We run a group of limb-fitting workshops: we build the legs, fit them, and pay for repairs while they are worn.
We need a carbon fibre prosthetic foot, bare, to go inside a foot shell and a shoe, for active walkers with a below-knee or above-knee leg.

1. Wearer: up to 80 kg. We expect to fit 1,500 feet a year.
2. Strength to ISO 10328 for that weight: a proof load of 2,065 N and a breaking load of 3,098 N, each on heel and on forefoot, and two million walking cycles.
3. Comfort: the heel gives at least 8 mm under 800 N on a plate at 15 degrees. The forefoot gives at least 15 mm under 900 N on a plate at 20 degrees and returns the energy.
4. Heel and forefoot both follow a side slope of at least 8 degrees without tipping the leg.
5. The leg ends in the standard four-screw receiver. The foot must offer its male pyramid: four flats leaning 15 degrees, 17 mm across their upper edges, 12 mm high, above a dome of 25 mm spherical radius. Alignment: 7 degrees each way.
6. It slips into our size 26 foot shell, whose cavity is 245 mm long, 72 mm wide at the forefoot and 56 mm at the heel, for shoes with a 10 mm heel.
7. Height from the floor to the top of the pyramid: 200 mm at most.
8. Mass of the bare foot: 600 g at most.
9. Worn outdoors from -10 to 60 °C, in rain and sweat, with no lubrication.
10. A damaged heel can be replaced in our workshops with hand tools, keeping the rest of the foot.
11. Cost to us: 250 euros at most at this volume. Processes and suppliers are open.

## Design

**What the loads ask for**

The proof load decides the sizes. On the forefoot I place 2,065 N about 150 mm ahead of the leg's axis. On the heel it acts about 55 mm behind the axis. The breaking load is 1.5 times as much. On a side slope I let one side carry three quarters of the proof load. The foot must also be soft, so thickness cannot simply be added.

**Where the spring gets its length**

A low foot would carry the adapter on a flat keel above the heel. Between the adapter and the forefoot joint that leaves some 55 mm free to bend. The 200 mm height allows another layout: a J-shaped keel that turns up behind the ankle into an upright shank, with the adapter on its front. About 139 mm then bends. At equal stress the low foot gives less than half as much and misses the 15 mm, so I take the J.

For landing, a rubber block under the keel would be simple, but it stiffens at -10 °C and softens at 60 °C. A second carbon leaf does not change much over that range. Moulding both leaves as one would save bolts, but a split heel would scrap the foot. I bolt a separate heel spring under the keel.

**Following a side slope**

An unsplit leaf lands on one edge and tips the leg. A hinge would add a bearing that wears and wants grease. I split both leaves lengthwise with a 3 mm slot. The keel's slot runs from the toe up to the lower adapter bolt and ends in that hole, inside the clamp. The heel's slot stops 28 mm behind the heel bolts in a 5 mm round end. The heel spring is therefore whole at the joint and ties the keel's halves together there.

**The keel**

The keel is 10 mm thick in the shank, 6 mm at the heel bolts and 3.5 mm at the toe, with an inner radius of 45 mm in the ankle bend. The thickness follows the moment:

- Where the tight bend begins, 2,065 N × 132 mm = 273 N m acts on a net section 50.7 mm wide and 8 mm thick. That is 504 MPa, against 900 MPa for the laminate.
- Three quarters of the load on one half gives about 760 MPa there.
- Beside a heel bolt, three quarters of the load gives 93 N m on 24.2 × 6 mm, or 640 MPa. Extra lengthwise plies under both skins raise the holed laminate to an estimated 950 MPa.

**The heel spring**

It is 6.5 mm thick through the arch and 3.5 mm at the tail. Its outer plies lie at 45 degrees to make it softer than the keel. At the rear edge of the joint, 2,065 N × 129 mm = 266 N m acts on 67 × 6.5 mm, or 565 MPa against 880.

The keel takes the same moment there on 64 × 6 mm, or 693 MPa; its extra plies raise it to an estimated 1,280.

Both sums ignore contact behind the joint. The leaves part slowly: 35 mm behind the joint the gap is only about 0.4 mm. Under load it closes from the front, which shortens the free length and stiffens the heel. It also moves the prying point back, so the two heel bolts together see about 2,065 × 94.5 / 47.5 = 4.1 kN. At 14 N m each clamps with 7 kN or more.

The bolts are M8 with 24 mm washers and run into T-nuts sunk flush with the sole. A rubber divider on the heel, slit in two, keeps the halves from rubbing. It carries no load.

**Joining carbon to the leg**

The adapter can be one piece or two. In stainless steel throughout, its body would weigh about 330 g instead of 115 g and take the foot past 600 g. Titanium meets the mass, but bar and cutting time work against the 250 euros. Aluminium throughout is cheap and light, but steel set screws would cut through its anodised skin at every alignment. So the body is aluminium 7075-T6, and only the pyramid is stainless steel 316.

The pyramid's 18 mm stem is bonded into the body and locked by a 5 mm dowel. The set screws pull with about 10 kN. Over the dowel's two sections of 19.6 mm² that is 255 MPa in shear, which hardened steel bears.

Two M8 bolts enter from behind the shank. At toe-off the keel pries about the lower end of the adapter's back, 46 mm below the upper bolt. The moment of about 343 N m pulls that bolt with 7.5 kN. At 18 N m the preload is 9 to 11 kN. A ledge under the dome rests on the keel's top end and takes the weight, so the bolts are not loaded in shear.

Carbon corrodes aluminium when wet. Shims of 0.5 mm phenolic laminate lie on both faces of the shank, and a pad of the same sheet lies under the ledge. Thread lock seals the threads.

**Making 1,500 a year**

Six feet a day pay for a heated matched mould for each leaf. Prepreg is laid up with the middle plies dropped as the leaf thins, cured, then drilled, trimmed and split. The adapter is turned and milled, the pyramid and T-nuts are turned from bar, the divider is pressed from rubber, and the flat pieces are laser cut. Bolts, washers and dowel are bought. There are no cables, motors or bearings.

**Assembly and repair**

1. Bond the pyramid into the adapter with its flats square to the back, ream through both, press in the dowel and glue on the pad.
2. Glue the T-nuts and the divider's halves to the heel spring.
3. Lay on the keel and fit washers and heel bolts.
4. Fit the first shim and the adapter in front, the second shim and the backing plate behind, and drive the two bolts.

The shim and keel shut the dowel in. To change a heel, a workshop undoes two hexagon bolts from above. A pin spanner holds the T-nuts.

**Check against the brief**

- **Proof load:** met by calculation for both leaves. I estimate up to 360 MPa in the adapter and 250 MPa in the pyramid, both against a yield of 500; to be tested.
- **Breaking load:** to be tested. The keel reaches about 760 MPa of 900. The heel spring reaches about 850 of 880 before the keel's support is counted. The adapter may yield locally, and the upper bolt's pull of 11 kN uses up its preload. The stouter body described next must also stop that yielding, and the bolt's own strength at 11 kN has to be worked out.
- **Two million cycles:** missed so far. The mouth of the adapter's upper bolt hole is the weak spot, which is the price of a light aluminium body. A crack there would drop the wearer, so the body must be made stouter round that hole. How much, a fatigue calculation has to show; the foot has some 85 g in hand. Below the hole the adapter's web is solid: a window would save about 16 g, but the strut behind it would be only 5.5 mm thick and could crack too. The leaves are to be tested.
- **Give:** to be tested. I estimate 10 mm at the heel and 20 mm at the forefoot. How much energy the forefoot returns is still to be measured.
- **Side slope of 8 degrees:** to be tested. It asks for about 4 mm between the heel's halves and 5 mm between the toe's. With three quarters of the proof load on one half, the heel reaches about 840 MPa of 880 without the keel's support. The breaking load on one side is not covered: it takes the keel to 1.5 × 760 = 1,140 MPa of 900. This stays open. Both leaves must become thicker, which makes them stiffer, so that their give has to be worked out anew, unless the buyer confirms that this load is only asked for on both halves together.
- **Receiver and 7 degrees:** to be tested. The pyramid is drawn as asked, with four flats at 15 degrees, 17 mm across their upper edges and 12 mm high, above a dome of 25 mm radius. The collar lies inside the dome's sphere, so the receiver tilts over it. A keel cut off square 2 mm below the dome's rim would stop a receiver as wide as the dome at about 5.5 degrees back. Set 7 degrees back and 7 sideways at once, the receiver leans 9.9 degrees about the sphere's centre, 14.7 mm below the rim, and its edge dips 20.25 × sin 9.9° + 14.7 × (1 − cos 9.9°) = 3.7 mm. So outside the ledge pad the keel's top end, the adapter's rear corners and the shim between them start at least 4.5 mm below the rim.
- **Shell:** met, at 240 mm long, 68 mm wide at the forefoot and 52 mm at the heel, in a cavity of 245, 72 and 56 mm. The bare shank leans back 1 degree, the shoe's heel tips it forward, and alignment takes up the rest.
- **Height:** met, 177 mm of at most 200.
- **Mass:** met by calculation, about 515 g against 600.
- **Weather:** insulated and free of grease; to be tested.
- **Heel replacement:** met. Two bolts free the heel spring with its T-nuts and divider, while keel and adapter stay together.
- **Cost:** not costed. Before release, quotes for the leaves and the machined parts have to be set against the 250 euros. The aluminium body with a steel insert and the bought fasteners serve it.

**An adapter that may crack**

The model that follows doesn't have the stouter bolt hole yet, and that holds up release. Nobody walks on the foot before the stronger adapter has run its cycles.

design.py (build123d, millimetres) builds the pieces and their assembly, and ends with product, the parts list, where each made piece names the folder of its shop programs. Its other words: bodies: what moves as one, the first standing still; joins: how the copies of a body hold; joints: a tree, each at 0 in the pose drawn; springs: their two ends; order: each copy with the way it comes from, and how far; show: about six seconds of the product at work; flexes: a piece that bends as the hinge; limbs: a latch, tab or flap that bends as part of its piece; carries: the load of its use; yearly: how many are made in a year; spec: the ratings, loads, sizes and flows of such a product; tolerances: datums, sizes and fits that matter, by piece.

FILE: design.py
"""Carbon fibre prosthetic foot, size 26: split J-shaped keel, split heel spring and a pyramid adapter."""

from functools import cache
from math import asin, cos, degrees, radians, sin, sqrt, tan

from build123d import *


# The toe points to +X. Curves are tangent arcs, each (radius, turn in degrees).

# Lap: the flat where the two leaves are bolted together
LAP_X = 90  # between the bolts
LAP_SLOPE = 8
LAP_HALF = 13
HEEL_BOLT_PITCH = 33.5
HEEL_BOLT_LENGTH = 14  # its tip stays 0.5 inside the sole

# Laminate: both leaves are laid up from carbon and epoxy prepreg and cured hot under pressure. The plies are listed from each
# face to the middle: U lengthwise tape (125 GPa, good for 1.4% strain), W cloth at 0/90, X cloth at 45 degrees
PLY_T = 0.25
KEEL_PLIES = "WXUXUXUXUXUXUXUXUXUX"  # 65 GPa and 900 MPa in bending
LAP_DOUBLERS = (44, 36, 28)  # U plies under both skins of the keel, so far each way from the bolts: 92 GPa and 1280 MPa there
HEEL_PLIES = "XXXUXUUXUUXUU"  # soft outside for a soft landing: 49 GPa and 880 MPa in bending

# Keel
KEEL_BEND = ((315, -11), (45, -58), (74, -12))  # upper face, from the lap back to the shank
KEEL_TOE = ((210, 20.5),)  # upper face, from the lap forward
KEEL_T, SHANK_T, TOE_T = 6, 10, 3.5
SHANK_LENGTH = 77
SHANK_LEAN = 90 - LAP_SLOPE + sum(turn for _, turn in KEEL_BEND)  # it stands upright once the heel is raised in a shoe
TOE_X = 176
TOE_OUTLINE = ((24, 45), (48, 25), (77, 14), (335, 13))  # in plan, from the tip back to the midfoot
ANKLE_WIDTH, SHANK_TOP_WIDTH = 47, 39
SHANK_TAPER_LENGTH = 88
WAIST_R = 30
TOE_MOUTH_R = 1.5
EDGE_R = 0.6
SLOT_WIDTH = 3
BOLT_HOLE_D = 8.4  # ISO 273 fine, for the heel bolts
SHANK_HOLE_D = 9  # ISO 273 medium: the play lets the adapter's ledge seat on the keel

# Heel spring
HEEL_ARCH = ((800, -2.5), (115, 12.5), (156, 7))  # upper face, from the lap back over the crest
HEEL_TAIL = ((156, 12), (48, -39))
HEEL_T, TAIL_T = 6.5, 3.5
STEP_R = 1  # the lower edge of the square front end, on which the foot rolls over
TAIL_X = -65
TAIL_OUTLINE = ((28, -30), (22, -35), (34, -25))  # in plan, from the tip forward
TAIL_MOUTH_R = 3
HEEL_SLOT_END, SLOT_END_D = 28, 5  # behind the bolts; a round end keeps the slot from cracking on

# Heel wedge: slit along its groove, so that each half of the heel carries its own half
WEDGE_ARC = 6  # degrees down the tail's first arc, to the wedge's middle
WEDGE_LENGTH, WEDGE_WIDTH = 28, 35.5
WEDGE_EDGE_T, WEDGE_CROWN_T = 2, 3.5
WEDGE_ANGLE = 1.5
WEDGE_NOSE, WEDGE_CORNER_R = 2.5, 1
GROOVE_R, GROOVE_DEPTH = 3, 0.5
WEDGE_SLIT = 0.3
LIP_T, LIP_LENGTH, LIP_DEPTH = 1.3, 24, 4.5  # lines the wall of the heel's slot

# Adapter: origin in the middle of the dome's rim, heights measured down from it
DOME_D, DOME_R = 40.5, 25  # seat of the standard four-screw pyramid receiver
COLLAR_D = 22.5
DOME_H = sqrt(DOME_R**2 - (COLLAR_D / 2) ** 2) - sqrt(DOME_R**2 - (DOME_D / 2) ** 2)
BARREL_START, BARREL_R, BARREL_END, BARREL_END_R = 11, 135, 64.5, 1.5
BACK = 16.5  # from the axis to the back face
LEDGE = 1.5  # the dome overhangs the keel's top end, and bears on it through the ledge pad
FLANGE_T, FLANGE_WIDTH, FLANGE_TOP, FLANGE_END, FLANGE_BLEND_R = 4.5, 32, 4.5, 66.5, 3  # the receiver's edge dips 3.7 at full tilt
ROLL_LENGTH, ROLL_R = 5, 60  # the back's lower end curves away, and the keel rolls onto it at toe-off
WEB_T, WEB_FILLET_R = 14, 5
SCOOP_R, SCOOP_DOWN = 25, 28
ADAPTER_BOLT_TOP, ADAPTER_BOLT_PITCH = 15.5, 38
ADAPTER_BOLTS_DOWN = (ADAPTER_BOLT_TOP, ADAPTER_BOLT_TOP + ADAPTER_BOLT_PITCH)
ADAPTER_BOLT_LENGTH, ADAPTER_TAP_DEPTH, ADAPTER_DRILL_DEPTH = 35, 23.5, 26
PLAIN_DEPTH = 7  # the bolt holes are smooth so far: toe-off stretches the back, and the threads lie deeper
SOCKET_D, SOCKET_DEPTH, SOCKET_LEAD_IN = 18, 17.5, 0.8  # bored H7 for the pyramid's stem
RECESS_D = COLLAR_D + 0.2  # the collar lies in it, flush with the dome
LEAD_IN = 0.4

# Pyramid: the standard male pyramid of modular leg prostheses, four flats at 15 degrees; origin level with the collar's rim
PYRAMID_H, PYRAMID_FLATS, PYRAMID_ANGLE = 12, 17.5, 15  # 17 across the flats' upper edges
PYRAMID_TOP_D, PYRAMID_NECK_D, PYRAMID_NECK_R = 20, 16.5, 2
PYRAMID_FLAT_LENGTH, PYRAMID_ROOT_R = 10.8, 1.5  # 8.8 of it is plane, for the 5.5 points of the receiver's M8 set screws
PYRAMID_FACE_D, PYRAMID_BEVEL, PYRAMID_TOP_R = 14, 1, 0.8
COLLAR_T = 1.5  # sunk in the dome; its top slopes inside the dome's sphere, so that the receiver tilts 7 degrees over it
PYRAMID_HOLE_D, PYRAMID_SINK_D = 7, 10
PYRAMID_HOLE_DEPTH = 5
STEM_D, STEM_LENGTH, STEM_ROOT_R = SOCKET_D - 0.03, 17, 0.8  # plain, and bonded in the socket
PIN_D, PIN_TIGHT, PIN_LENGTH, PIN_LEAD, PIN_END_R = 5, 0.01, 30, 0.8, 0.4  # ISO 8734 m6; shim and keel shut it in its blind hole
PIN_DOWN, PIN_SUNK, PIN_PILOT_D, PIN_HOLE_DEPTH = 4.7, 1, 4.8, 32.5  # reamed H7 through adapter and stem together

# Backing plate, insulation and T-nuts
PLATE_WIDTH, PLATE_T = 20, 3
SHIM_T, SHIM_INSET, SHIM_CORNER_R, SHIM_TONGUE_WIDTH, PAD_CORNER_R = 0.5, 0.2, 1, 20, 0.5
KEEL_TOP_DOWN = LEDGE + SHIM_T
NUT_FLANGE_D, NUT_FLANGE_T, NUT_EDGE = 18, 2.5, 0.4
NUT_HOLE_D, NUT_PLAY, NUT_BARREL_LENGTH = 11, 0.15, 3.7
NUT_RECESS_D = NUT_FLANGE_D + 0.3  # as deep as the flange, which lies flush with the sole
SPANNER_HOLE_D, SPANNER_PITCH = 2, 14

# Standard parts
BOLT_D, BOLT_PITCH, BOLT_TIP = 8, 1.25, 0.6
BOLT_CORE_D = 6.8
HEX_FLATS, HEX_H, HEX_FACE_D, HEX_FACE_H = 13, 5.3, 12, 0.4  # ISO 4017
BUTTON_D, BUTTON_H, BUTTON_RIM, BUTTON_TOP_D, BUTTON_KEY, BUTTON_KEY_DEPTH = 14, 4.4, 0.7, 6.2, 5, 2.6  # ISO 7380
WASHER_D, WASHER_T = 24, 2  # ISO 7093

ON_BASE = (Align.CENTER, Align.CENTER, Align.MIN)
UNDER_BASE = (Align.CENTER, Align.CENTER, Align.MAX)
FAR = 100


def trace(start, heading, arcs):
    """A chain of tangent arcs from start."""
    edges = []
    for radius, turn in arcs:
        edges.append(JernArc(start, heading, radius, turn).edge())
        start, heading = edges[-1] @ 1, edges[-1] % 1
    return Wire(edges)


def underside(face, start_t, end_t, steps=12):
    """The lower face under an upper one. Plies drop off smoothly, so the thickness runs from start_t to end_t."""
    way = -90 if (face % 0).X > 0 else 90
    shares = [k / steps for k in range(steps + 1)]
    points = [face @ u + (face % u).rotate(Axis.Z, way) * (start_t + (end_t - start_t) * u * u * (3 - 2 * u)) for u in shares]
    return Edge.make_spline(points, [face % 0, face % 1])


def upright(v):
    """A point or direction of the side view, in the foot's middle plane."""
    return Vector(v.X, 0, v.Y)


# Upper faces of the leaves in side view; the bare foot stands on the tail and the front end of its heel spring
LAP_Z = (KEEL_T + HEEL_T - STEP_R) * cos(radians(LAP_SLOPE)) + (LAP_HALF - STEP_R) * sin(radians(LAP_SLOPE)) + STEP_R
ALONG_LAP = Vector(1, 0).rotate(Axis.Z, -LAP_SLOPE)
ACROSS_LAP = ALONG_LAP.rotate(Axis.Z, 90)
LAP_REAR, LAP_FRONT = (Vector(LAP_X, LAP_Z) + ALONG_LAP * way * LAP_HALF for way in (-1, 1))
bend_face = trace(LAP_REAR, -ALONG_LAP, KEEL_BEND)
toe_face = trace(LAP_FRONT, ALONG_LAP, KEEL_TOE)
arch_face = trace(LAP_REAR - ACROSS_LAP * KEEL_T, -ALONG_LAP, HEEL_ARCH)
tail_face = trace(arch_face @ 1, arch_face % 1, HEEL_TAIL)
SHANK_TOP = bend_face @ 1 + (bend_face % 1) * SHANK_LENGTH

# Places
LAP = Pos(LAP_X, 0, LAP_Z) * Rot(0, LAP_SLOPE, 0)
HEEL_BOLTS = [LAP * Pos(0, side * HEEL_BOLT_PITCH / 2, 0) for side in (-1, 1)]
T_NUTS = [place * Pos(0, 0, NUT_FLANGE_T - KEEL_T - HEEL_T) for place in HEEL_BOLTS]
HEEL_SLOT_END_AT = LAP * Pos(-HEEL_SLOT_END, 0, -KEEL_T)
PYLON = Pos(upright(SHANK_TOP)) * Rot(0, -SHANK_LEAN, 0) * Pos(BACK + SHIM_T, 0, KEEL_TOP_DOWN)
BACK_FACE = Plane((-BACK, 0, 0), x_dir=(0, 0, -1), z_dir=(-1, 0, 0))  # on the adapter: x runs down, z out of the back
SHIM_AT = PYLON * BACK_FACE.location
SHANK_BACK = SHIM_AT * Pos(0, 0, SHIM_T + SHANK_T)
PLATE_AT = SHANK_BACK * Pos(0, 0, SHIM_T)
SHANK_HOLES = [SHANK_BACK * Pos(down, 0) for down in ADAPTER_BOLTS_DOWN]  # the keel's slot ends in the lower one, inside the clamp
ADAPTER_BOLTS = [PLATE_AT * Pos(down, 0, PLATE_T) for down in ADAPTER_BOLTS_DOWN]
TOE_MOUTH = (TOE_OUTLINE[0][0], TOE_X, TOE_MOUTH_R, 1)
TAIL_MOUTH = (TAIL_OUTLINE[0][0], TAIL_X, TAIL_MOUTH_R, -1)
WEDGE_SEAT_R = HEEL_TAIL[0][0]
wedge_seat = trace(tail_face @ 0, tail_face % 0, [(WEDGE_SEAT_R, WEDGE_ARC)])
WEDGE_AT = Pos(upright(wedge_seat @ 1)) * Rot(0, degrees(asin((wedge_seat % 1).Y)), 0)


@cache
def keel_profile():
    bend_under, toe_under = underside(bend_face, KEEL_T, SHANK_T), underside(toe_face, KEEL_T, TOE_T, steps=6)
    with BuildSketch() as profile:
        with BuildLine():
            add([bend_face, bend_under, toe_face, toe_under])
            Polyline(bend_face @ 1, SHANK_TOP, bend_under @ 1 + (bend_face % 1) * SHANK_LENGTH, bend_under @ 1)
            Line(LAP_REAR, LAP_FRONT)
            Line(bend_under @ 0, toe_under @ 0)
            Line(toe_face @ 1, toe_under @ 1)
        make_face()
    return Plane.XZ * profile.sketch


@cache
def heel_profile():
    arch_under, tail_under = underside(arch_face, HEEL_T, HEEL_T), underside(tail_face, HEEL_T, TAIL_T)
    with BuildSketch() as profile:
        with BuildLine():
            add([arch_face, arch_under, tail_face, tail_under])
            Polyline(arch_face @ 0, LAP_FRONT - ACROSS_LAP * KEEL_T, LAP_FRONT - ACROSS_LAP * (KEEL_T + HEEL_T), arch_under @ 0)
            Line(tail_face @ 1, tail_under @ 1)
        make_face()
    return Plane.XZ * profile.sketch


def half_plan(rear):
    """One side of a leaf in plan: the rear line, a waist, the straight midfoot and the toe that both leaves follow."""
    toe = trace((TOE_X, 0), (0, 1), TOE_OUTLINE)
    waist = toe @ 1 + (toe % 1) * (((rear @ 1).Y - (toe @ 1).Y) / (toe % 1).Y)
    with BuildLine() as side:
        add([rear, toe])
        FilletPolyline(rear @ 1, waist, toe @ 1, radius=WAIST_R)
    return side.line


@cache
def keel_side():
    behind = SHANK_TOP.X - 2 * SHANK_T
    return half_plan(Edge.make_line((behind, 0), (behind, ANKLE_WIDTH / 2)))


@cache
def heel_side():
    return half_plan(trace((TAIL_X, 0), (0, 1), TAIL_OUTLINE))


def plan(side):
    with BuildSketch() as outline:
        with BuildLine():
            add(side)
            mirror(about=Plane.XZ)
        make_face()
    return outline.sketch


def mouth_centre(tip_r, tip_x, mouth_r, way):
    """The centre of the radius between the slot and a leaf's round tip. way: 1 at the toe, -1 at the tail."""
    y = SLOT_WIDTH / 2 + mouth_r
    return tip_x + way * (sqrt((tip_r - mouth_r) ** 2 - y**2) - tip_r), y


def slot_mouth(tip_r, tip_x, mouth_r, way):
    centre_x, centre_y = mouth_centre(tip_r, tip_x, mouth_r, way)
    with BuildSketch() as mouth:
        with Locations((centre_x + way * mouth_r, 0)):
            Rectangle(2 * mouth_r, 2 * centre_y)
        with Locations((centre_x, centre_y), (centre_x, -centre_y)):
            Circle(mouth_r, mode=Mode.SUBTRACT)
    return mouth.sketch


def rim_edges(part):
    """The edges where a leaf's upper and lower faces meet its trimmed sides."""
    sides = [f for f in part.faces() if abs(f.normal_at().Y) > 0.01]
    broad = [e for f in part.faces() if f not in sides and f.area > 600 for e in f.edges()]  # the square ends are smaller
    return [e for f in sides for e in f.edges() if e in broad]


def step_corner():
    """What the radius takes off the heel spring's front end, in side view."""
    with BuildSketch() as corner:
        with Locations(Pos(LAP_FRONT - ALONG_LAP * STEP_R - ACROSS_LAP * (KEEL_T + HEEL_T - STEP_R)) * Rot(0, 0, -LAP_SLOPE)):
            Rectangle(2 * STEP_R, 2 * STEP_R, align=(Align.MIN, Align.MAX))
            Circle(STEP_R, mode=Mode.SUBTRACT)
    return Plane.XZ * corner.sketch


@cache
def make_keel():
    with BuildPart() as keel:
        extrude(keel_profile(), FAR, both=True)
        extrude(plan(keel_side()), 2 * FAR, both=True, mode=Mode.INTERSECT)
        with BuildSketch(Plane(SHIM_AT)) as taper:
            run_out = KEEL_TOP_DOWN + SHANK_TAPER_LENGTH
            Polygon((KEEL_TOP_DOWN, SHANK_TOP_WIDTH / 2), (run_out, ANKLE_WIDTH / 2), (run_out, FAR), (0, FAR), (0, SHANK_TOP_WIDTH / 2), align=None)
            mirror(about=Plane.XZ)
        extrude(amount=2 * SHANK_T, both=True, mode=Mode.SUBTRACT)
        fillet(rim_edges(keel.part), EDGE_R)
        with BuildSketch(Plane(PYLON * Pos(0, 0, -FLANGE_TOP))):  # only under the adapter's ledge does the top end keep its full height
            Rectangle(FAR, FAR)
            Circle(DOME_D / 2, mode=Mode.SUBTRACT)
        extrude(amount=FLANGE_TOP, mode=Mode.SUBTRACT)
        with Locations(SHANK_HOLES[-1]):
            Box(2 * FAR, SLOT_WIDTH, 5 * FAR, align=(Align.MIN, Align.CENTER, Align.CENTER), mode=Mode.SUBTRACT)
        extrude(slot_mouth(*TOE_MOUTH), FAR, both=True, mode=Mode.SUBTRACT)
        with Locations(*HEEL_BOLTS):
            Hole(BOLT_HOLE_D / 2, 2 * KEEL_T)
        with Locations(*SHANK_HOLES):
            Hole(SHANK_HOLE_D / 2, 2 * SHANK_T)
    return keel.part


@cache
def make_heel_spring():
    with BuildPart() as heel:
        extrude(heel_profile(), FAR, both=True)
        extrude(plan(heel_side()), FAR, both=True, mode=Mode.INTERSECT)
        fillet(rim_edges(heel.part), EDGE_R)
        extrude(step_corner(), FAR, both=True, mode=Mode.SUBTRACT)
        with Locations(HEEL_SLOT_END_AT):
            Box(2 * FAR, SLOT_WIDTH, FAR, align=(Align.MAX, Align.CENTER, Align.CENTER), mode=Mode.SUBTRACT)
            Hole(SLOT_END_D / 2)
        extrude(slot_mouth(*TAIL_MOUTH), FAR, both=True, mode=Mode.SUBTRACT)
        with Locations(*T_NUTS):
            Hole(NUT_HOLE_D / 2)
            Cylinder(NUT_RECESS_D / 2, HEEL_T, align=UNDER_BASE, mode=Mode.SUBTRACT)
    return heel.part


@cache
def make_heel_wedge():
    """The right half. The two are a divider, which keeps the heel's halves from rubbing, and carry no load. Origin over the slot, on the heel spring's upper face."""
    half_l, half_w = WEDGE_LENGTH / 2, WEDGE_WIDTH / 2
    with BuildPart() as wedge:
        with BuildSketch(Plane.YZ.rotated((0, -2 * WEDGE_ARC, 0)).shift_origin((0, 0, 0)), mode=Mode.PRIVATE) as crown:
            with BuildLine():
                rim = WEDGE_SEAT_R + WEDGE_EDGE_T
                ThreePointArc((-half_w - 1, rim - 0.2), (0, WEDGE_SEAT_R + WEDGE_CROWN_T), (half_w + 1, rim - 0.2))
                Polyline((-half_w - 1, rim - 0.2), (-half_w - 1, rim - 10), (half_w + 1, rim - 10), (half_w + 1, rim - 0.2))
            make_face()
            with Locations((0, WEDGE_SEAT_R + WEDGE_CROWN_T + GROOVE_R - GROOVE_DEPTH)):
                Circle(GROOVE_R, mode=Mode.SUBTRACT)
        tipped = Rot(0, -WEDGE_ANGLE, 0) * Pos(0, 0, -WEDGE_SEAT_R)
        revolve(tipped * crown.sketch, Axis(tipped.position, (0, 1, 0)), 4 * WEDGE_ARC)
        with BuildSketch() as outline:
            with BuildLine():
                Polyline((half_l - 1, half_w), (-half_l, half_w), (-half_l, -half_w), (half_l - 1, -half_w))
                ThreePointArc((half_l - 1, -half_w), (half_l - 1 + WEDGE_NOSE, 0), (half_l - 1, half_w))
            make_face()
            fillet(outline.vertices(), WEDGE_CORNER_R)
        extrude(amount=10, both=True, mode=Mode.INTERSECT)
        with Locations((0, 0, -WEDGE_SEAT_R)):
            Cylinder(WEDGE_SEAT_R, FAR, rotation=(90, 0, 0), mode=Mode.SUBTRACT)
        with BuildSketch(Plane.XY.offset(0.5)):
            SlotOverall(LIP_LENGTH, 2 * LIP_T + WEDGE_SLIT)
        extrude(amount=-LIP_DEPTH - 0.5)
        split(bisect_by=Plane.XZ.offset(WEDGE_SLIT / 2))
    return wedge.part


@cache
def make_heel_wedge_left():
    with BuildPart() as wedge:
        add(mirror(make_heel_wedge(), about=Plane.XZ, mode=Mode.PRIVATE))
    return wedge.part


@cache
def barrel_profile():
    """Half section of the adapter's round body: dome, short cylinder and tapering barrel."""
    rim = DOME_D / 2
    barrel_turn = degrees(asin((BARREL_END - BARREL_START) / BARREL_R))
    with BuildSketch() as section:
        with BuildLine():
            RadiusArc((COLLAR_D / 2, DOME_H), (rim, 0), DOME_R)
            Line((rim, 0), (rim, -BARREL_START))
            barrel = JernArc((rim, -BARREL_START), (0, -1), BARREL_R, -barrel_turn)
            Polyline(barrel @ 1, (0, -BARREL_END), (0, DOME_H), (COLLAR_D / 2, DOME_H))
        make_face()
        fillet(section.vertices().sort_by_distance(barrel @ 1)[0], BARREL_END_R)
    return section.sketch


@cache
def flange_section():
    """Seen from above: the flange's sides blend into the round body."""
    with BuildSketch() as section:
        Circle(DOME_D / 2)
        Rectangle(DOME_D, FLANGE_WIDTH, align=(Align.MAX, Align.CENTER))
        fillet(section.vertices().filter_by(lambda v: -BACK < v.X < 0), FLANGE_BLEND_R)
    return section.sketch


@cache
def make_adapter():
    flange_front = FLANGE_T - BACK
    with BuildPart() as adapter:
        revolve(Plane.XZ * barrel_profile(), Axis.Z)
        extrude(Plane.XY.offset(-FLANGE_TOP) * flange_section(), FLANGE_TOP - BARREL_START)
        with Locations((-BACK, 0, -FLANGE_TOP)):
            Box(BACK, FLANGE_WIDTH, FLANGE_END - FLANGE_TOP, align=(Align.MIN, Align.CENTER, Align.MAX))
        with BuildSketch(Plane.XZ):
            with BuildLine():
                roll = JernArc((-BACK, ROLL_LENGTH - FLANGE_END), (0, -1), ROLL_R, degrees(asin((ROLL_LENGTH + 1) / ROLL_R)))
                Polyline(roll @ 0, (-BACK, -LEDGE), (-FAR, -LEDGE), (-FAR, (roll @ 1).Y), roll @ 1)
            make_face()
        extrude(amount=FAR, both=True, mode=Mode.SUBTRACT)

        # Scoops on both sides; below them the body is cut down to a web on the flange
        with BuildSketch(Plane.YZ):
            with Locations(*[(side * (WEB_T / 2 + SCOOP_R), -SCOOP_DOWN) for side in (-1, 1)]):
                Circle(SCOOP_R)
        extrude(amount=FAR, both=True, mode=Mode.SUBTRACT)
        with BuildSketch(Plane.XY.offset(-SCOOP_DOWN)):
            with Locations(*[(flange_front + FAR / 2, side * (WEB_T + FAR) / 2) for side in (-1, 1)]):
                RectangleRounded(FAR, FAR, WEB_FILLET_R)
        extrude(amount=-FAR, mode=Mode.SUBTRACT)
        with BuildSketch(Plane.XZ):
            with Locations((flange_front + FAR / 2, -BARREL_END - FAR / 2)):
                RectangleRounded(FAR, FAR, WEB_FILLET_R)
        extrude(amount=FAR, both=True, mode=Mode.SUBTRACT)
        # Socket for the pyramid, threads for the two bolts, and the hole for the lock pin
        with Locations((0, 0, DOME_H)):
            Hole(RECESS_D / 2, COLLAR_T)
        with Locations((0, 0, DOME_H - COLLAR_T)):
            CounterSinkHole(SOCKET_D / 2, SOCKET_D / 2 + SOCKET_LEAD_IN, SOCKET_DEPTH - COLLAR_T, 90)
        with Locations(BACK_FACE):
            with Locations(*[(down, 0) for down in ADAPTER_BOLTS_DOWN]):
                CounterSinkHole(BOLT_HOLE_D / 2, BOLT_HOLE_D / 2 + LEAD_IN, PLAIN_DEPTH, 90)
                Hole(BOLT_D / 2, ADAPTER_TAP_DEPTH)
                Hole(BOLT_CORE_D / 2, ADAPTER_DRILL_DEPTH)
            with Locations((PIN_DOWN, 0)):
                CounterSinkHole(PIN_D / 2, PIN_D / 2 + LEAD_IN, PIN_HOLE_DEPTH, 90)
    return adapter.part


@cache
def pyramid_profile():
    """Half section of the pyramid as turned: head, collar and stem."""
    stem, rim = STEM_D / 2, COLLAR_D / 2
    neck = PYRAMID_NECK_D / 2, (rim - PYRAMID_NECK_D / 2) * tan(radians(PYRAMID_ANGLE))
    top, shoulder = (PYRAMID_TOP_D / 2, PYRAMID_H - PYRAMID_BEVEL), (stem, -COLLAR_T)
    with BuildSketch() as section:
        Polygon((0, -STEM_LENGTH), (stem - LEAD_IN, -STEM_LENGTH), (stem, LEAD_IN - STEM_LENGTH), shoulder, (rim, -COLLAR_T), (rim, 0),
                neck, top, (PYRAMID_FACE_D / 2, PYRAMID_H), (0, PYRAMID_H), align=None)
        for corner, radius in ((shoulder, STEM_ROOT_R), (neck, PYRAMID_NECK_R), (top, PYRAMID_TOP_R)):
            fillet(section.vertices().sort_by_distance(corner)[0], radius)
    return section.sketch


@cache
def make_pyramid():
    with BuildPart() as pyramid:
        revolve(Plane.XZ * pyramid_profile(), Axis.Z)
        with BuildSketch(Plane.XZ, mode=Mode.PRIVATE) as flat:
            with Locations(Pos(PYRAMID_FLATS / 2, PYRAMID_H) * Rot(0, 0, -PYRAMID_ANGLE) * Pos(0, -PYRAMID_FLAT_LENGTH)):
                RectangleRounded(PYRAMID_TOP_D, PYRAMID_TOP_D, PYRAMID_ROOT_R, align=Align.MIN)
        for turn in range(0, 360, 90):
            extrude(Rot(0, 0, turn) * flat.sketch, COLLAR_D, both=True, mode=Mode.SUBTRACT)
        with Locations((0, 0, PYRAMID_H)):
            CounterSinkHole(PYRAMID_HOLE_D / 2, PYRAMID_SINK_D / 2, PYRAMID_HOLE_DEPTH, 90)
        with Locations((0, 0, -DOME_H - PIN_DOWN)):
            Cylinder(PIN_D / 2, COLLAR_D, rotation=(0, 90, 0), mode=Mode.SUBTRACT)
    return pyramid.part


def make_backing_plate():
    with BuildPart() as plate:
        with BuildSketch():
            SlotCenterPoint((sum(ADAPTER_BOLTS_DOWN) / 2, 0), (ADAPTER_BOLT_TOP, 0), PLATE_WIDTH)
            with Locations(*[(down, 0) for down in ADAPTER_BOLTS_DOWN]):
                Circle(SHANK_HOLE_D / 2, mode=Mode.SUBTRACT)
        extrude(amount=PLATE_T)
    return plate.part


def make_shim():
    """Has the outline of the adapter's back face, with a tongue up to the ledge pad. One on each side of the shank keeps adapter, plate and bolts off the carbon, which would corrode the aluminium."""
    with BuildPart() as shim:
        with BuildSketch() as outline:
            with Locations(((FLANGE_TOP + FLANGE_END) / 2, 0)):
                Rectangle(FLANGE_END - FLANGE_TOP - 2 * SHIM_INSET, FLANGE_WIDTH - 2 * SHIM_INSET)
            with Locations(*[(SCOOP_DOWN, side * (WEB_T / 2 + SCOOP_R)) for side in (-1, 1)]):
                Circle(SCOOP_R + SHIM_INSET, mode=Mode.SUBTRACT)
            fillet(outline.vertices().filter_by(lambda v: abs(v.Y) > FLANGE_WIDTH / 3), SHIM_CORNER_R)
            with Locations((KEEL_TOP_DOWN + SHIM_INSET, 0)):
                Rectangle(FLANGE_TOP, SHIM_TONGUE_WIDTH, align=(Align.MIN, Align.CENTER))
            with Locations(*[(down, 0) for down in ADAPTER_BOLTS_DOWN]):
                Circle(SHANK_HOLE_D / 2, mode=Mode.SUBTRACT)
        extrude(amount=SHIM_T)
    return shim.part


def make_ledge_pad():
    """Insulates the adapter's ledge from the keel's top end. Origin on the adapter's axis."""
    with BuildPart() as pad:
        with BuildSketch() as outline:
            Circle(DOME_D / 2)
            split(bisect_by=Plane.YZ.offset(-BACK - SHIM_INSET), keep=Keep.BOTTOM)
            fillet(outline.vertices(), PAD_CORNER_R)
        extrude(amount=SHIM_T)
    return pad.part


def make_t_nut():
    """Origin on the face that bears in the heel spring's recess; a pin spanner holds it while the bolt is tightened."""
    with BuildPart() as nut:
        Cylinder(NUT_FLANGE_D / 2, NUT_FLANGE_T, align=UNDER_BASE)
        chamfer(nut.edges().filter_by(GeomType.CIRCLE).sort_by(Axis.Z)[0], NUT_EDGE)
        Cylinder((NUT_HOLE_D - NUT_PLAY) / 2, NUT_BARREL_LENGTH, align=ON_BASE)
        chamfer(nut.edges().filter_by(GeomType.CIRCLE).sort_by(Axis.Z)[-1], LEAD_IN)
        with Locations((0, 0, NUT_BARREL_LENGTH)):
            CounterSinkHole(BOLT_D / 2, BOLT_D / 2 + LEAD_IN / 2, counter_sink_angle=90)
        with PolarLocations(SPANNER_PITCH / 2, 2):
            Hole(SPANNER_HOLE_D / 2)
    return nut.part


def make_heel_bolt():
    corner = HEX_FLATS / 2 / cos(radians(30))
    bevel = (corner - HEX_FLATS / 2) * tan(radians(30))
    with BuildPart() as bolt:
        with BuildSketch():
            RegularPolygon(HEX_FLATS / 2, 6, major_radius=False)
        extrude(amount=HEX_H)
        with BuildSketch(Plane.XZ):
            Polygon((0, 0), (HEX_FACE_D / 2, 0), (HEX_FACE_D / 2, HEX_FACE_H), (corner + 0.4, HEX_FACE_H), (corner + 0.4, HEX_H - bevel - 0.4),
                    (HEX_FLATS / 2 - 0.2, HEX_H), (0, HEX_H), align=None)
        revolve(axis=Axis.Z, mode=Mode.INTERSECT)
        Cylinder(BOLT_D / 2, HEEL_BOLT_LENGTH, align=UNDER_BASE)
        chamfer(bolt.edges().filter_by(GeomType.CIRCLE).sort_by(Axis.Z)[0], BOLT_TIP)
    return bolt.part


def make_adapter_bolt():
    with BuildPart() as bolt:
        with BuildSketch(Plane.XZ):
            with BuildLine():
                Polyline((BUTTON_TOP_D / 2, BUTTON_H), (0, BUTTON_H), (0, 0), (BUTTON_D / 2, 0), (BUTTON_D / 2, BUTTON_RIM))
                RadiusArc((BUTTON_TOP_D / 2, BUTTON_H), (BUTTON_D / 2, BUTTON_RIM), BUTTON_D / 2)
            make_face()
        revolve(axis=Axis.Z)
        with BuildSketch(Plane.XY.offset(BUTTON_H)):
            RegularPolygon(BUTTON_KEY / 2, 6, major_radius=False)
        extrude(amount=-BUTTON_KEY_DEPTH, mode=Mode.SUBTRACT)
        Cylinder(BOLT_D / 2, ADAPTER_BOLT_LENGTH, align=UNDER_BASE)
        chamfer(bolt.edges().filter_by(GeomType.CIRCLE).sort_by(Axis.Z)[0], BOLT_TIP)
    return bolt.part


def make_washer():
    with BuildPart() as washer:
        Cylinder(WASHER_D / 2, WASHER_T, align=ON_BASE)
        fillet(washer.edges().filter_by(GeomType.CIRCLE).sort_by(Axis.Z)[-1], 0.2 * WASHER_T)
        Hole(BOLT_HOLE_D / 2)
    return washer.part


def make_lock_pin():
    radius = (PIN_D + PIN_TIGHT) / 2
    with BuildPart() as pin:
        Cylinder(radius, PIN_LENGTH - PIN_LEAD, align=UNDER_BASE)
        fillet(pin.edges().sort_by(Axis.Z)[-1], PIN_END_R)
        with Locations((0, 0, -PIN_LENGTH)):
            Cone(radius - PIN_LEAD * tan(radians(15)), radius, PIN_LEAD, align=ON_BASE)
    return pin.part


if __name__ == "__main__":
    heel_bolt, washer, t_nut, adapter_bolt, shim = make_heel_bolt(), make_washer(), make_t_nut(), make_adapter_bolt(), make_shim()
    assembly = Compound(children=[
        Pos() * make_keel(),  # Keel-1
        Pos() * make_heel_spring(),  # Heel spring-1
        WEDGE_AT * make_heel_wedge(),  # Heel wedge-1
        WEDGE_AT * make_heel_wedge_left(),  # Heel wedge left-1
        PYLON * make_adapter(),  # Adapter-1
        PYLON * Pos(0, 0, DOME_H) * make_pyramid(),  # Pyramid-1
        SHIM_AT * Pos(PIN_DOWN, 0, -PIN_SUNK) * make_lock_pin(),  # Lock pin-1
        *[place * shim for place in (SHIM_AT, SHANK_BACK)],  # Shim
        PYLON * Pos(0, 0, -KEEL_TOP_DOWN) * make_ledge_pad(),  # Ledge pad-1
        PLATE_AT * make_backing_plate(),  # Backing plate-1
        *[place * adapter_bolt for place in ADAPTER_BOLTS],  # Adapter bolt
        *[place * washer for place in HEEL_BOLTS],  # Washer
        *[place * Pos(0, 0, WASHER_T) * heel_bolt for place in HEEL_BOLTS],  # Heel bolt
        *[place * t_nut for place in T_NUTS],  # T-nut
    ])


def half(side, x0, x1):
    """The box round one side of a split leaf, from x0 to x1."""
    return [[x0, min(0, side * FAR), -1], [x1, max(0, side * FAR), 2 * LAP_Z]]


def root(face, share, thickness):
    """The middle of a leaf's thickness, at a share of the way along its upper face."""
    inward = (face % share).rotate(Axis.Z, -90 if (face % share).X > 0 else 90)
    return upright(face @ share + inward * thickness / 2)


# The leaves are the axes. The toe gives 20 mm at 900 N and the heel 10 mm at 800 N. The proof load on the toe turns the shank
# 17 degrees about the elastic centre of the bend (520 MPa); on the heel it turns it 6 degrees back and lifts the tail 22 mm (460 MPa).
# On a side slope one half takes three quarters of that load: 690 MPa in the heel, 640 in the keel beside its bolt, where the holed laminate bears 950.
# Each leaf bends along its whole length; the hinge and the four limbs turn about one line each
ANKLE_CENTRE = (35, 0, 29)
TOE_ROOT = root(toe_face, 0.01, KEEL_T)
HEEL_ROOT = root(arch_face, 0.55, HEEL_T)
USER_N, PROOF_N = 800, 2065

product = {
    "name": "Carbon fibre prosthetic foot",
    "yearly": 1500,
    "pieces": {
        # Both leaves are the carbon and epoxy laminate of KEEL_PLIES and HEEL_PLIES, laid up by their ply books, and may be made of nothing else.
        "Keel": {"folder": "keel", "material": "bakelite", "finish": "#383836 plastic"},
        "Heel spring": {"folder": "heel_spring", "material": "bakelite", "finish": "#383836 plastic"},
        # Polyurethane rubber, 80 Shore A
        "Heel wedge": {"folder": "heel_wedge", "material": "rubber", "finish": "black rubber"},
        "Heel wedge left": {"folder": "heel_wedge_left", "material": "rubber", "finish": "black rubber"},
        "Adapter": {"folder": "adapter", "material": "aluminium 7075-T6", "finish": "#35363a anodised"},
        # Pyramid and T-nuts are cut from cold-drawn bar, 1.4401 +C800, which yields at 500 MPa and takes no heat treatment
        "Pyramid": {"folder": "pyramid", "material": "stainless steel 316", "finish": "stainless steel"},
        "Lock pin": {"bought": "hardened dowel pin 5 m6 x 30, stainless steel C1, ISO 8734", "material": "hardened stainless steel 420", "finish": "stainless steel", "grams": 4.6},
        "Shim": {"folder": "shim", "material": "phenolic laminate", "finish": "black plastic"},
        "Ledge pad": {"folder": "ledge_pad", "material": "phenolic laminate", "finish": "black plastic"},
        "Backing plate": {"folder": "backing_plate", "material": "stainless steel 304", "finish": "stainless steel"},
        # All threads take thread lock, which also seals them. Torques in N m: adapter bolts 18, heel bolts 14
        "Adapter bolt": {"bought": "ISO7380 M8x35", "material": "stainless steel 316", "finish": "stainless steel"},
        "Washer": {"bought": "large washer ISO7093 M8, 24 x 2, stainless steel", "material": "stainless steel 304", "finish": "stainless steel", "grams": 6.2},
        "Heel bolt": {"bought": "ISO4017 M8x14", "material": "stainless steel 316", "finish": "stainless steel"},
        "T-nut": {"folder": "t_nut", "material": "stainless steel 316", "finish": "stainless steel"},
    },
    "bodies": {
        "sole": ["Heel spring-1", "Keel-1"],
        "shank": ["Adapter-1", "Pyramid-1", "Lock pin-1", "Shim-1", "Shim-2", "Ledge pad-1", "Backing plate-1", "Adapter bolt-1", "Adapter bolt-2"],
    },
    "joins": [
        ["Heel wedge-1", "Heel spring-1", "glue"],
        ["Heel wedge left-1", "Heel spring-1", "glue"],
        ["T-nut-1", "Heel spring-1", "glue"],
        ["T-nut-2", "Heel spring-1", "glue"],
        ["Pyramid-1", "Adapter-1", "glue"],  # retaining compound, in a jig that holds the flats square; then the pin's hole is reamed through both
        ["Lock pin-1", "Adapter-1", "press"],
        ["Ledge pad-1", "Adapter-1", "glue"],
    ],
    "tolerances": {
        "Adapter": {"general": "ISO 2768-mK", "datums": [[-BACK, 0, -SCOOP_DOWN], [SOCKET_D / 2, 0, 2]],
                    "features": [{"at": [0, SOCKET_D / 2, 0], "size": "H7", "ra": 1.6}]},
        "Pyramid": {"general": "ISO 2768-mK", "datums": [[(COLLAR_D + STEM_D) / 4 + STEM_ROOT_R / 2, 0, -COLLAR_T], [0, STEM_D / 2, -STEM_LENGTH / 2]],
                    "features": [{"at": [0, STEM_D / 2, -STEM_LENGTH / 2], "size": "js7", "ra": 1.6}]},
        "together": [["Adapter", "Pyramid"]],
    },
    "joints": [{"name": "ankle", "type": "hinge", "on": "sole", "moves": "shank", "at": ANKLE_CENTRE, "axis": [0, 1, 0], "range": [-8, 21], "flexes": "Keel-1"}],
    "springs": [{"copy": "Keel-1", "from": ["sole", root(bend_face, 0, KEEL_T)], "to": ["shank", (PYLON * Pos(-BACK - SHIM_T - SHANK_T / 2, 0, -FLANGE_END)).position]}],
    "limbs": [
        {"name": "right toe", "of": "Keel-1", "box": half(-1, TOE_ROOT.X, TOE_X + 1), "at": TOE_ROOT, "axis": [0, -1, 0], "range": [0, 6]},
        {"name": "left toe", "of": "Keel-1", "box": half(1, TOE_ROOT.X, TOE_X + 1), "at": TOE_ROOT, "axis": [0, -1, 0], "range": [0, 6]},
        {"name": "right heel", "of": "Heel spring-1", "box": half(-1, TAIL_X - 1, HEEL_ROOT.X), "at": HEEL_ROOT, "axis": [0, 1, 0], "range": [0, 6], "with": ["Heel wedge-1"]},
        {"name": "left heel", "of": "Heel spring-1", "box": half(1, TAIL_X - 1, HEEL_ROOT.X), "at": HEEL_ROOT, "axis": [0, 1, 0], "range": [0, 6], "with": ["Heel wedge left-1"]},
    ],
    "order": [
        {"group": "head", "steps": [
            {"put": ["Adapter-1"]},
            {"put": ["Pyramid-1"], "from": PYLON.z_axis.direction, "travel": 25},
            {"put": ["Lock pin-1"], "from": SHIM_AT.z_axis.direction, "travel": 40},
            {"put": ["Ledge pad-1"], "from": SHIM_AT.z_axis.direction, "travel": 10},
        ]},
        {"put": ["Heel spring-1"]},
        {"put": ["T-nut-1", "T-nut-2"], "from": -LAP.z_axis.direction, "travel": 15},
        {"put": ["Heel wedge-1", "Heel wedge left-1"], "from": WEDGE_AT.z_axis.direction, "travel": 20},
        {"put": ["Keel-1"], "from": LAP.z_axis.direction, "travel": 30},
        {"put": ["Washer-1", "Washer-2"], "from": LAP.z_axis.direction, "travel": 20},
        {"put": ["Heel bolt-1", "Heel bolt-2"], "from": LAP.z_axis.direction, "travel": 25},
        {"put": ["Shim-1"], "from": -SHIM_AT.z_axis.direction, "travel": 20},
        {"put": ["@head"], "from": -SHIM_AT.z_axis.direction, "travel": 40},
        {"put": ["Shim-2"], "from": SHIM_AT.z_axis.direction, "travel": 20},
        {"put": ["Backing plate-1"], "from": SHIM_AT.z_axis.direction, "travel": 20},
        {"put": ["Adapter bolt-1", "Adapter bolt-2"], "from": SHIM_AT.z_axis.direction, "travel": 45},
    ],
    "show": [
        {"move": {"ankle": -5, "right heel": 6, "left heel": 6}, "seconds": 1},
        {"move": {"ankle": 4, "right heel": 0, "left heel": 0}, "seconds": 0.8},
        {"move": {"ankle": 18, "right toe": 6, "left toe": 6}, "seconds": 1},
        {"move": {"ankle": 0, "right toe": 0, "left toe": 0}, "seconds": 0.6},
        {"move": {"ankle": 8, "right toe": 6}, "seconds": 0.8},
        {"move": {"right toe": 0, "left toe": 6}, "seconds": 0.9},
        {"move": {"ankle": 0, "left toe": 0}, "seconds": 0.7},
    ],
    # A wearer of 80 kg, standing
    "carries": [{"on": ["Pyramid-1"], "newtons": USER_N}],
    "spec": {"size": [241, 68, 177], "grams": 500, "use": "outdoor", "celsius": [-10, 60],
             "loads": [{"on": "Keel-1", "newtons": PROOF_N, "way": [0, 0, 1], "at": [150, HEEL_BOLT_PITCH / 2, 8]},
                       {"on": "Heel spring-1", "newtons": PROOF_N, "way": [0, 0, 1], "at": [-52, 12, 0]}]},
}
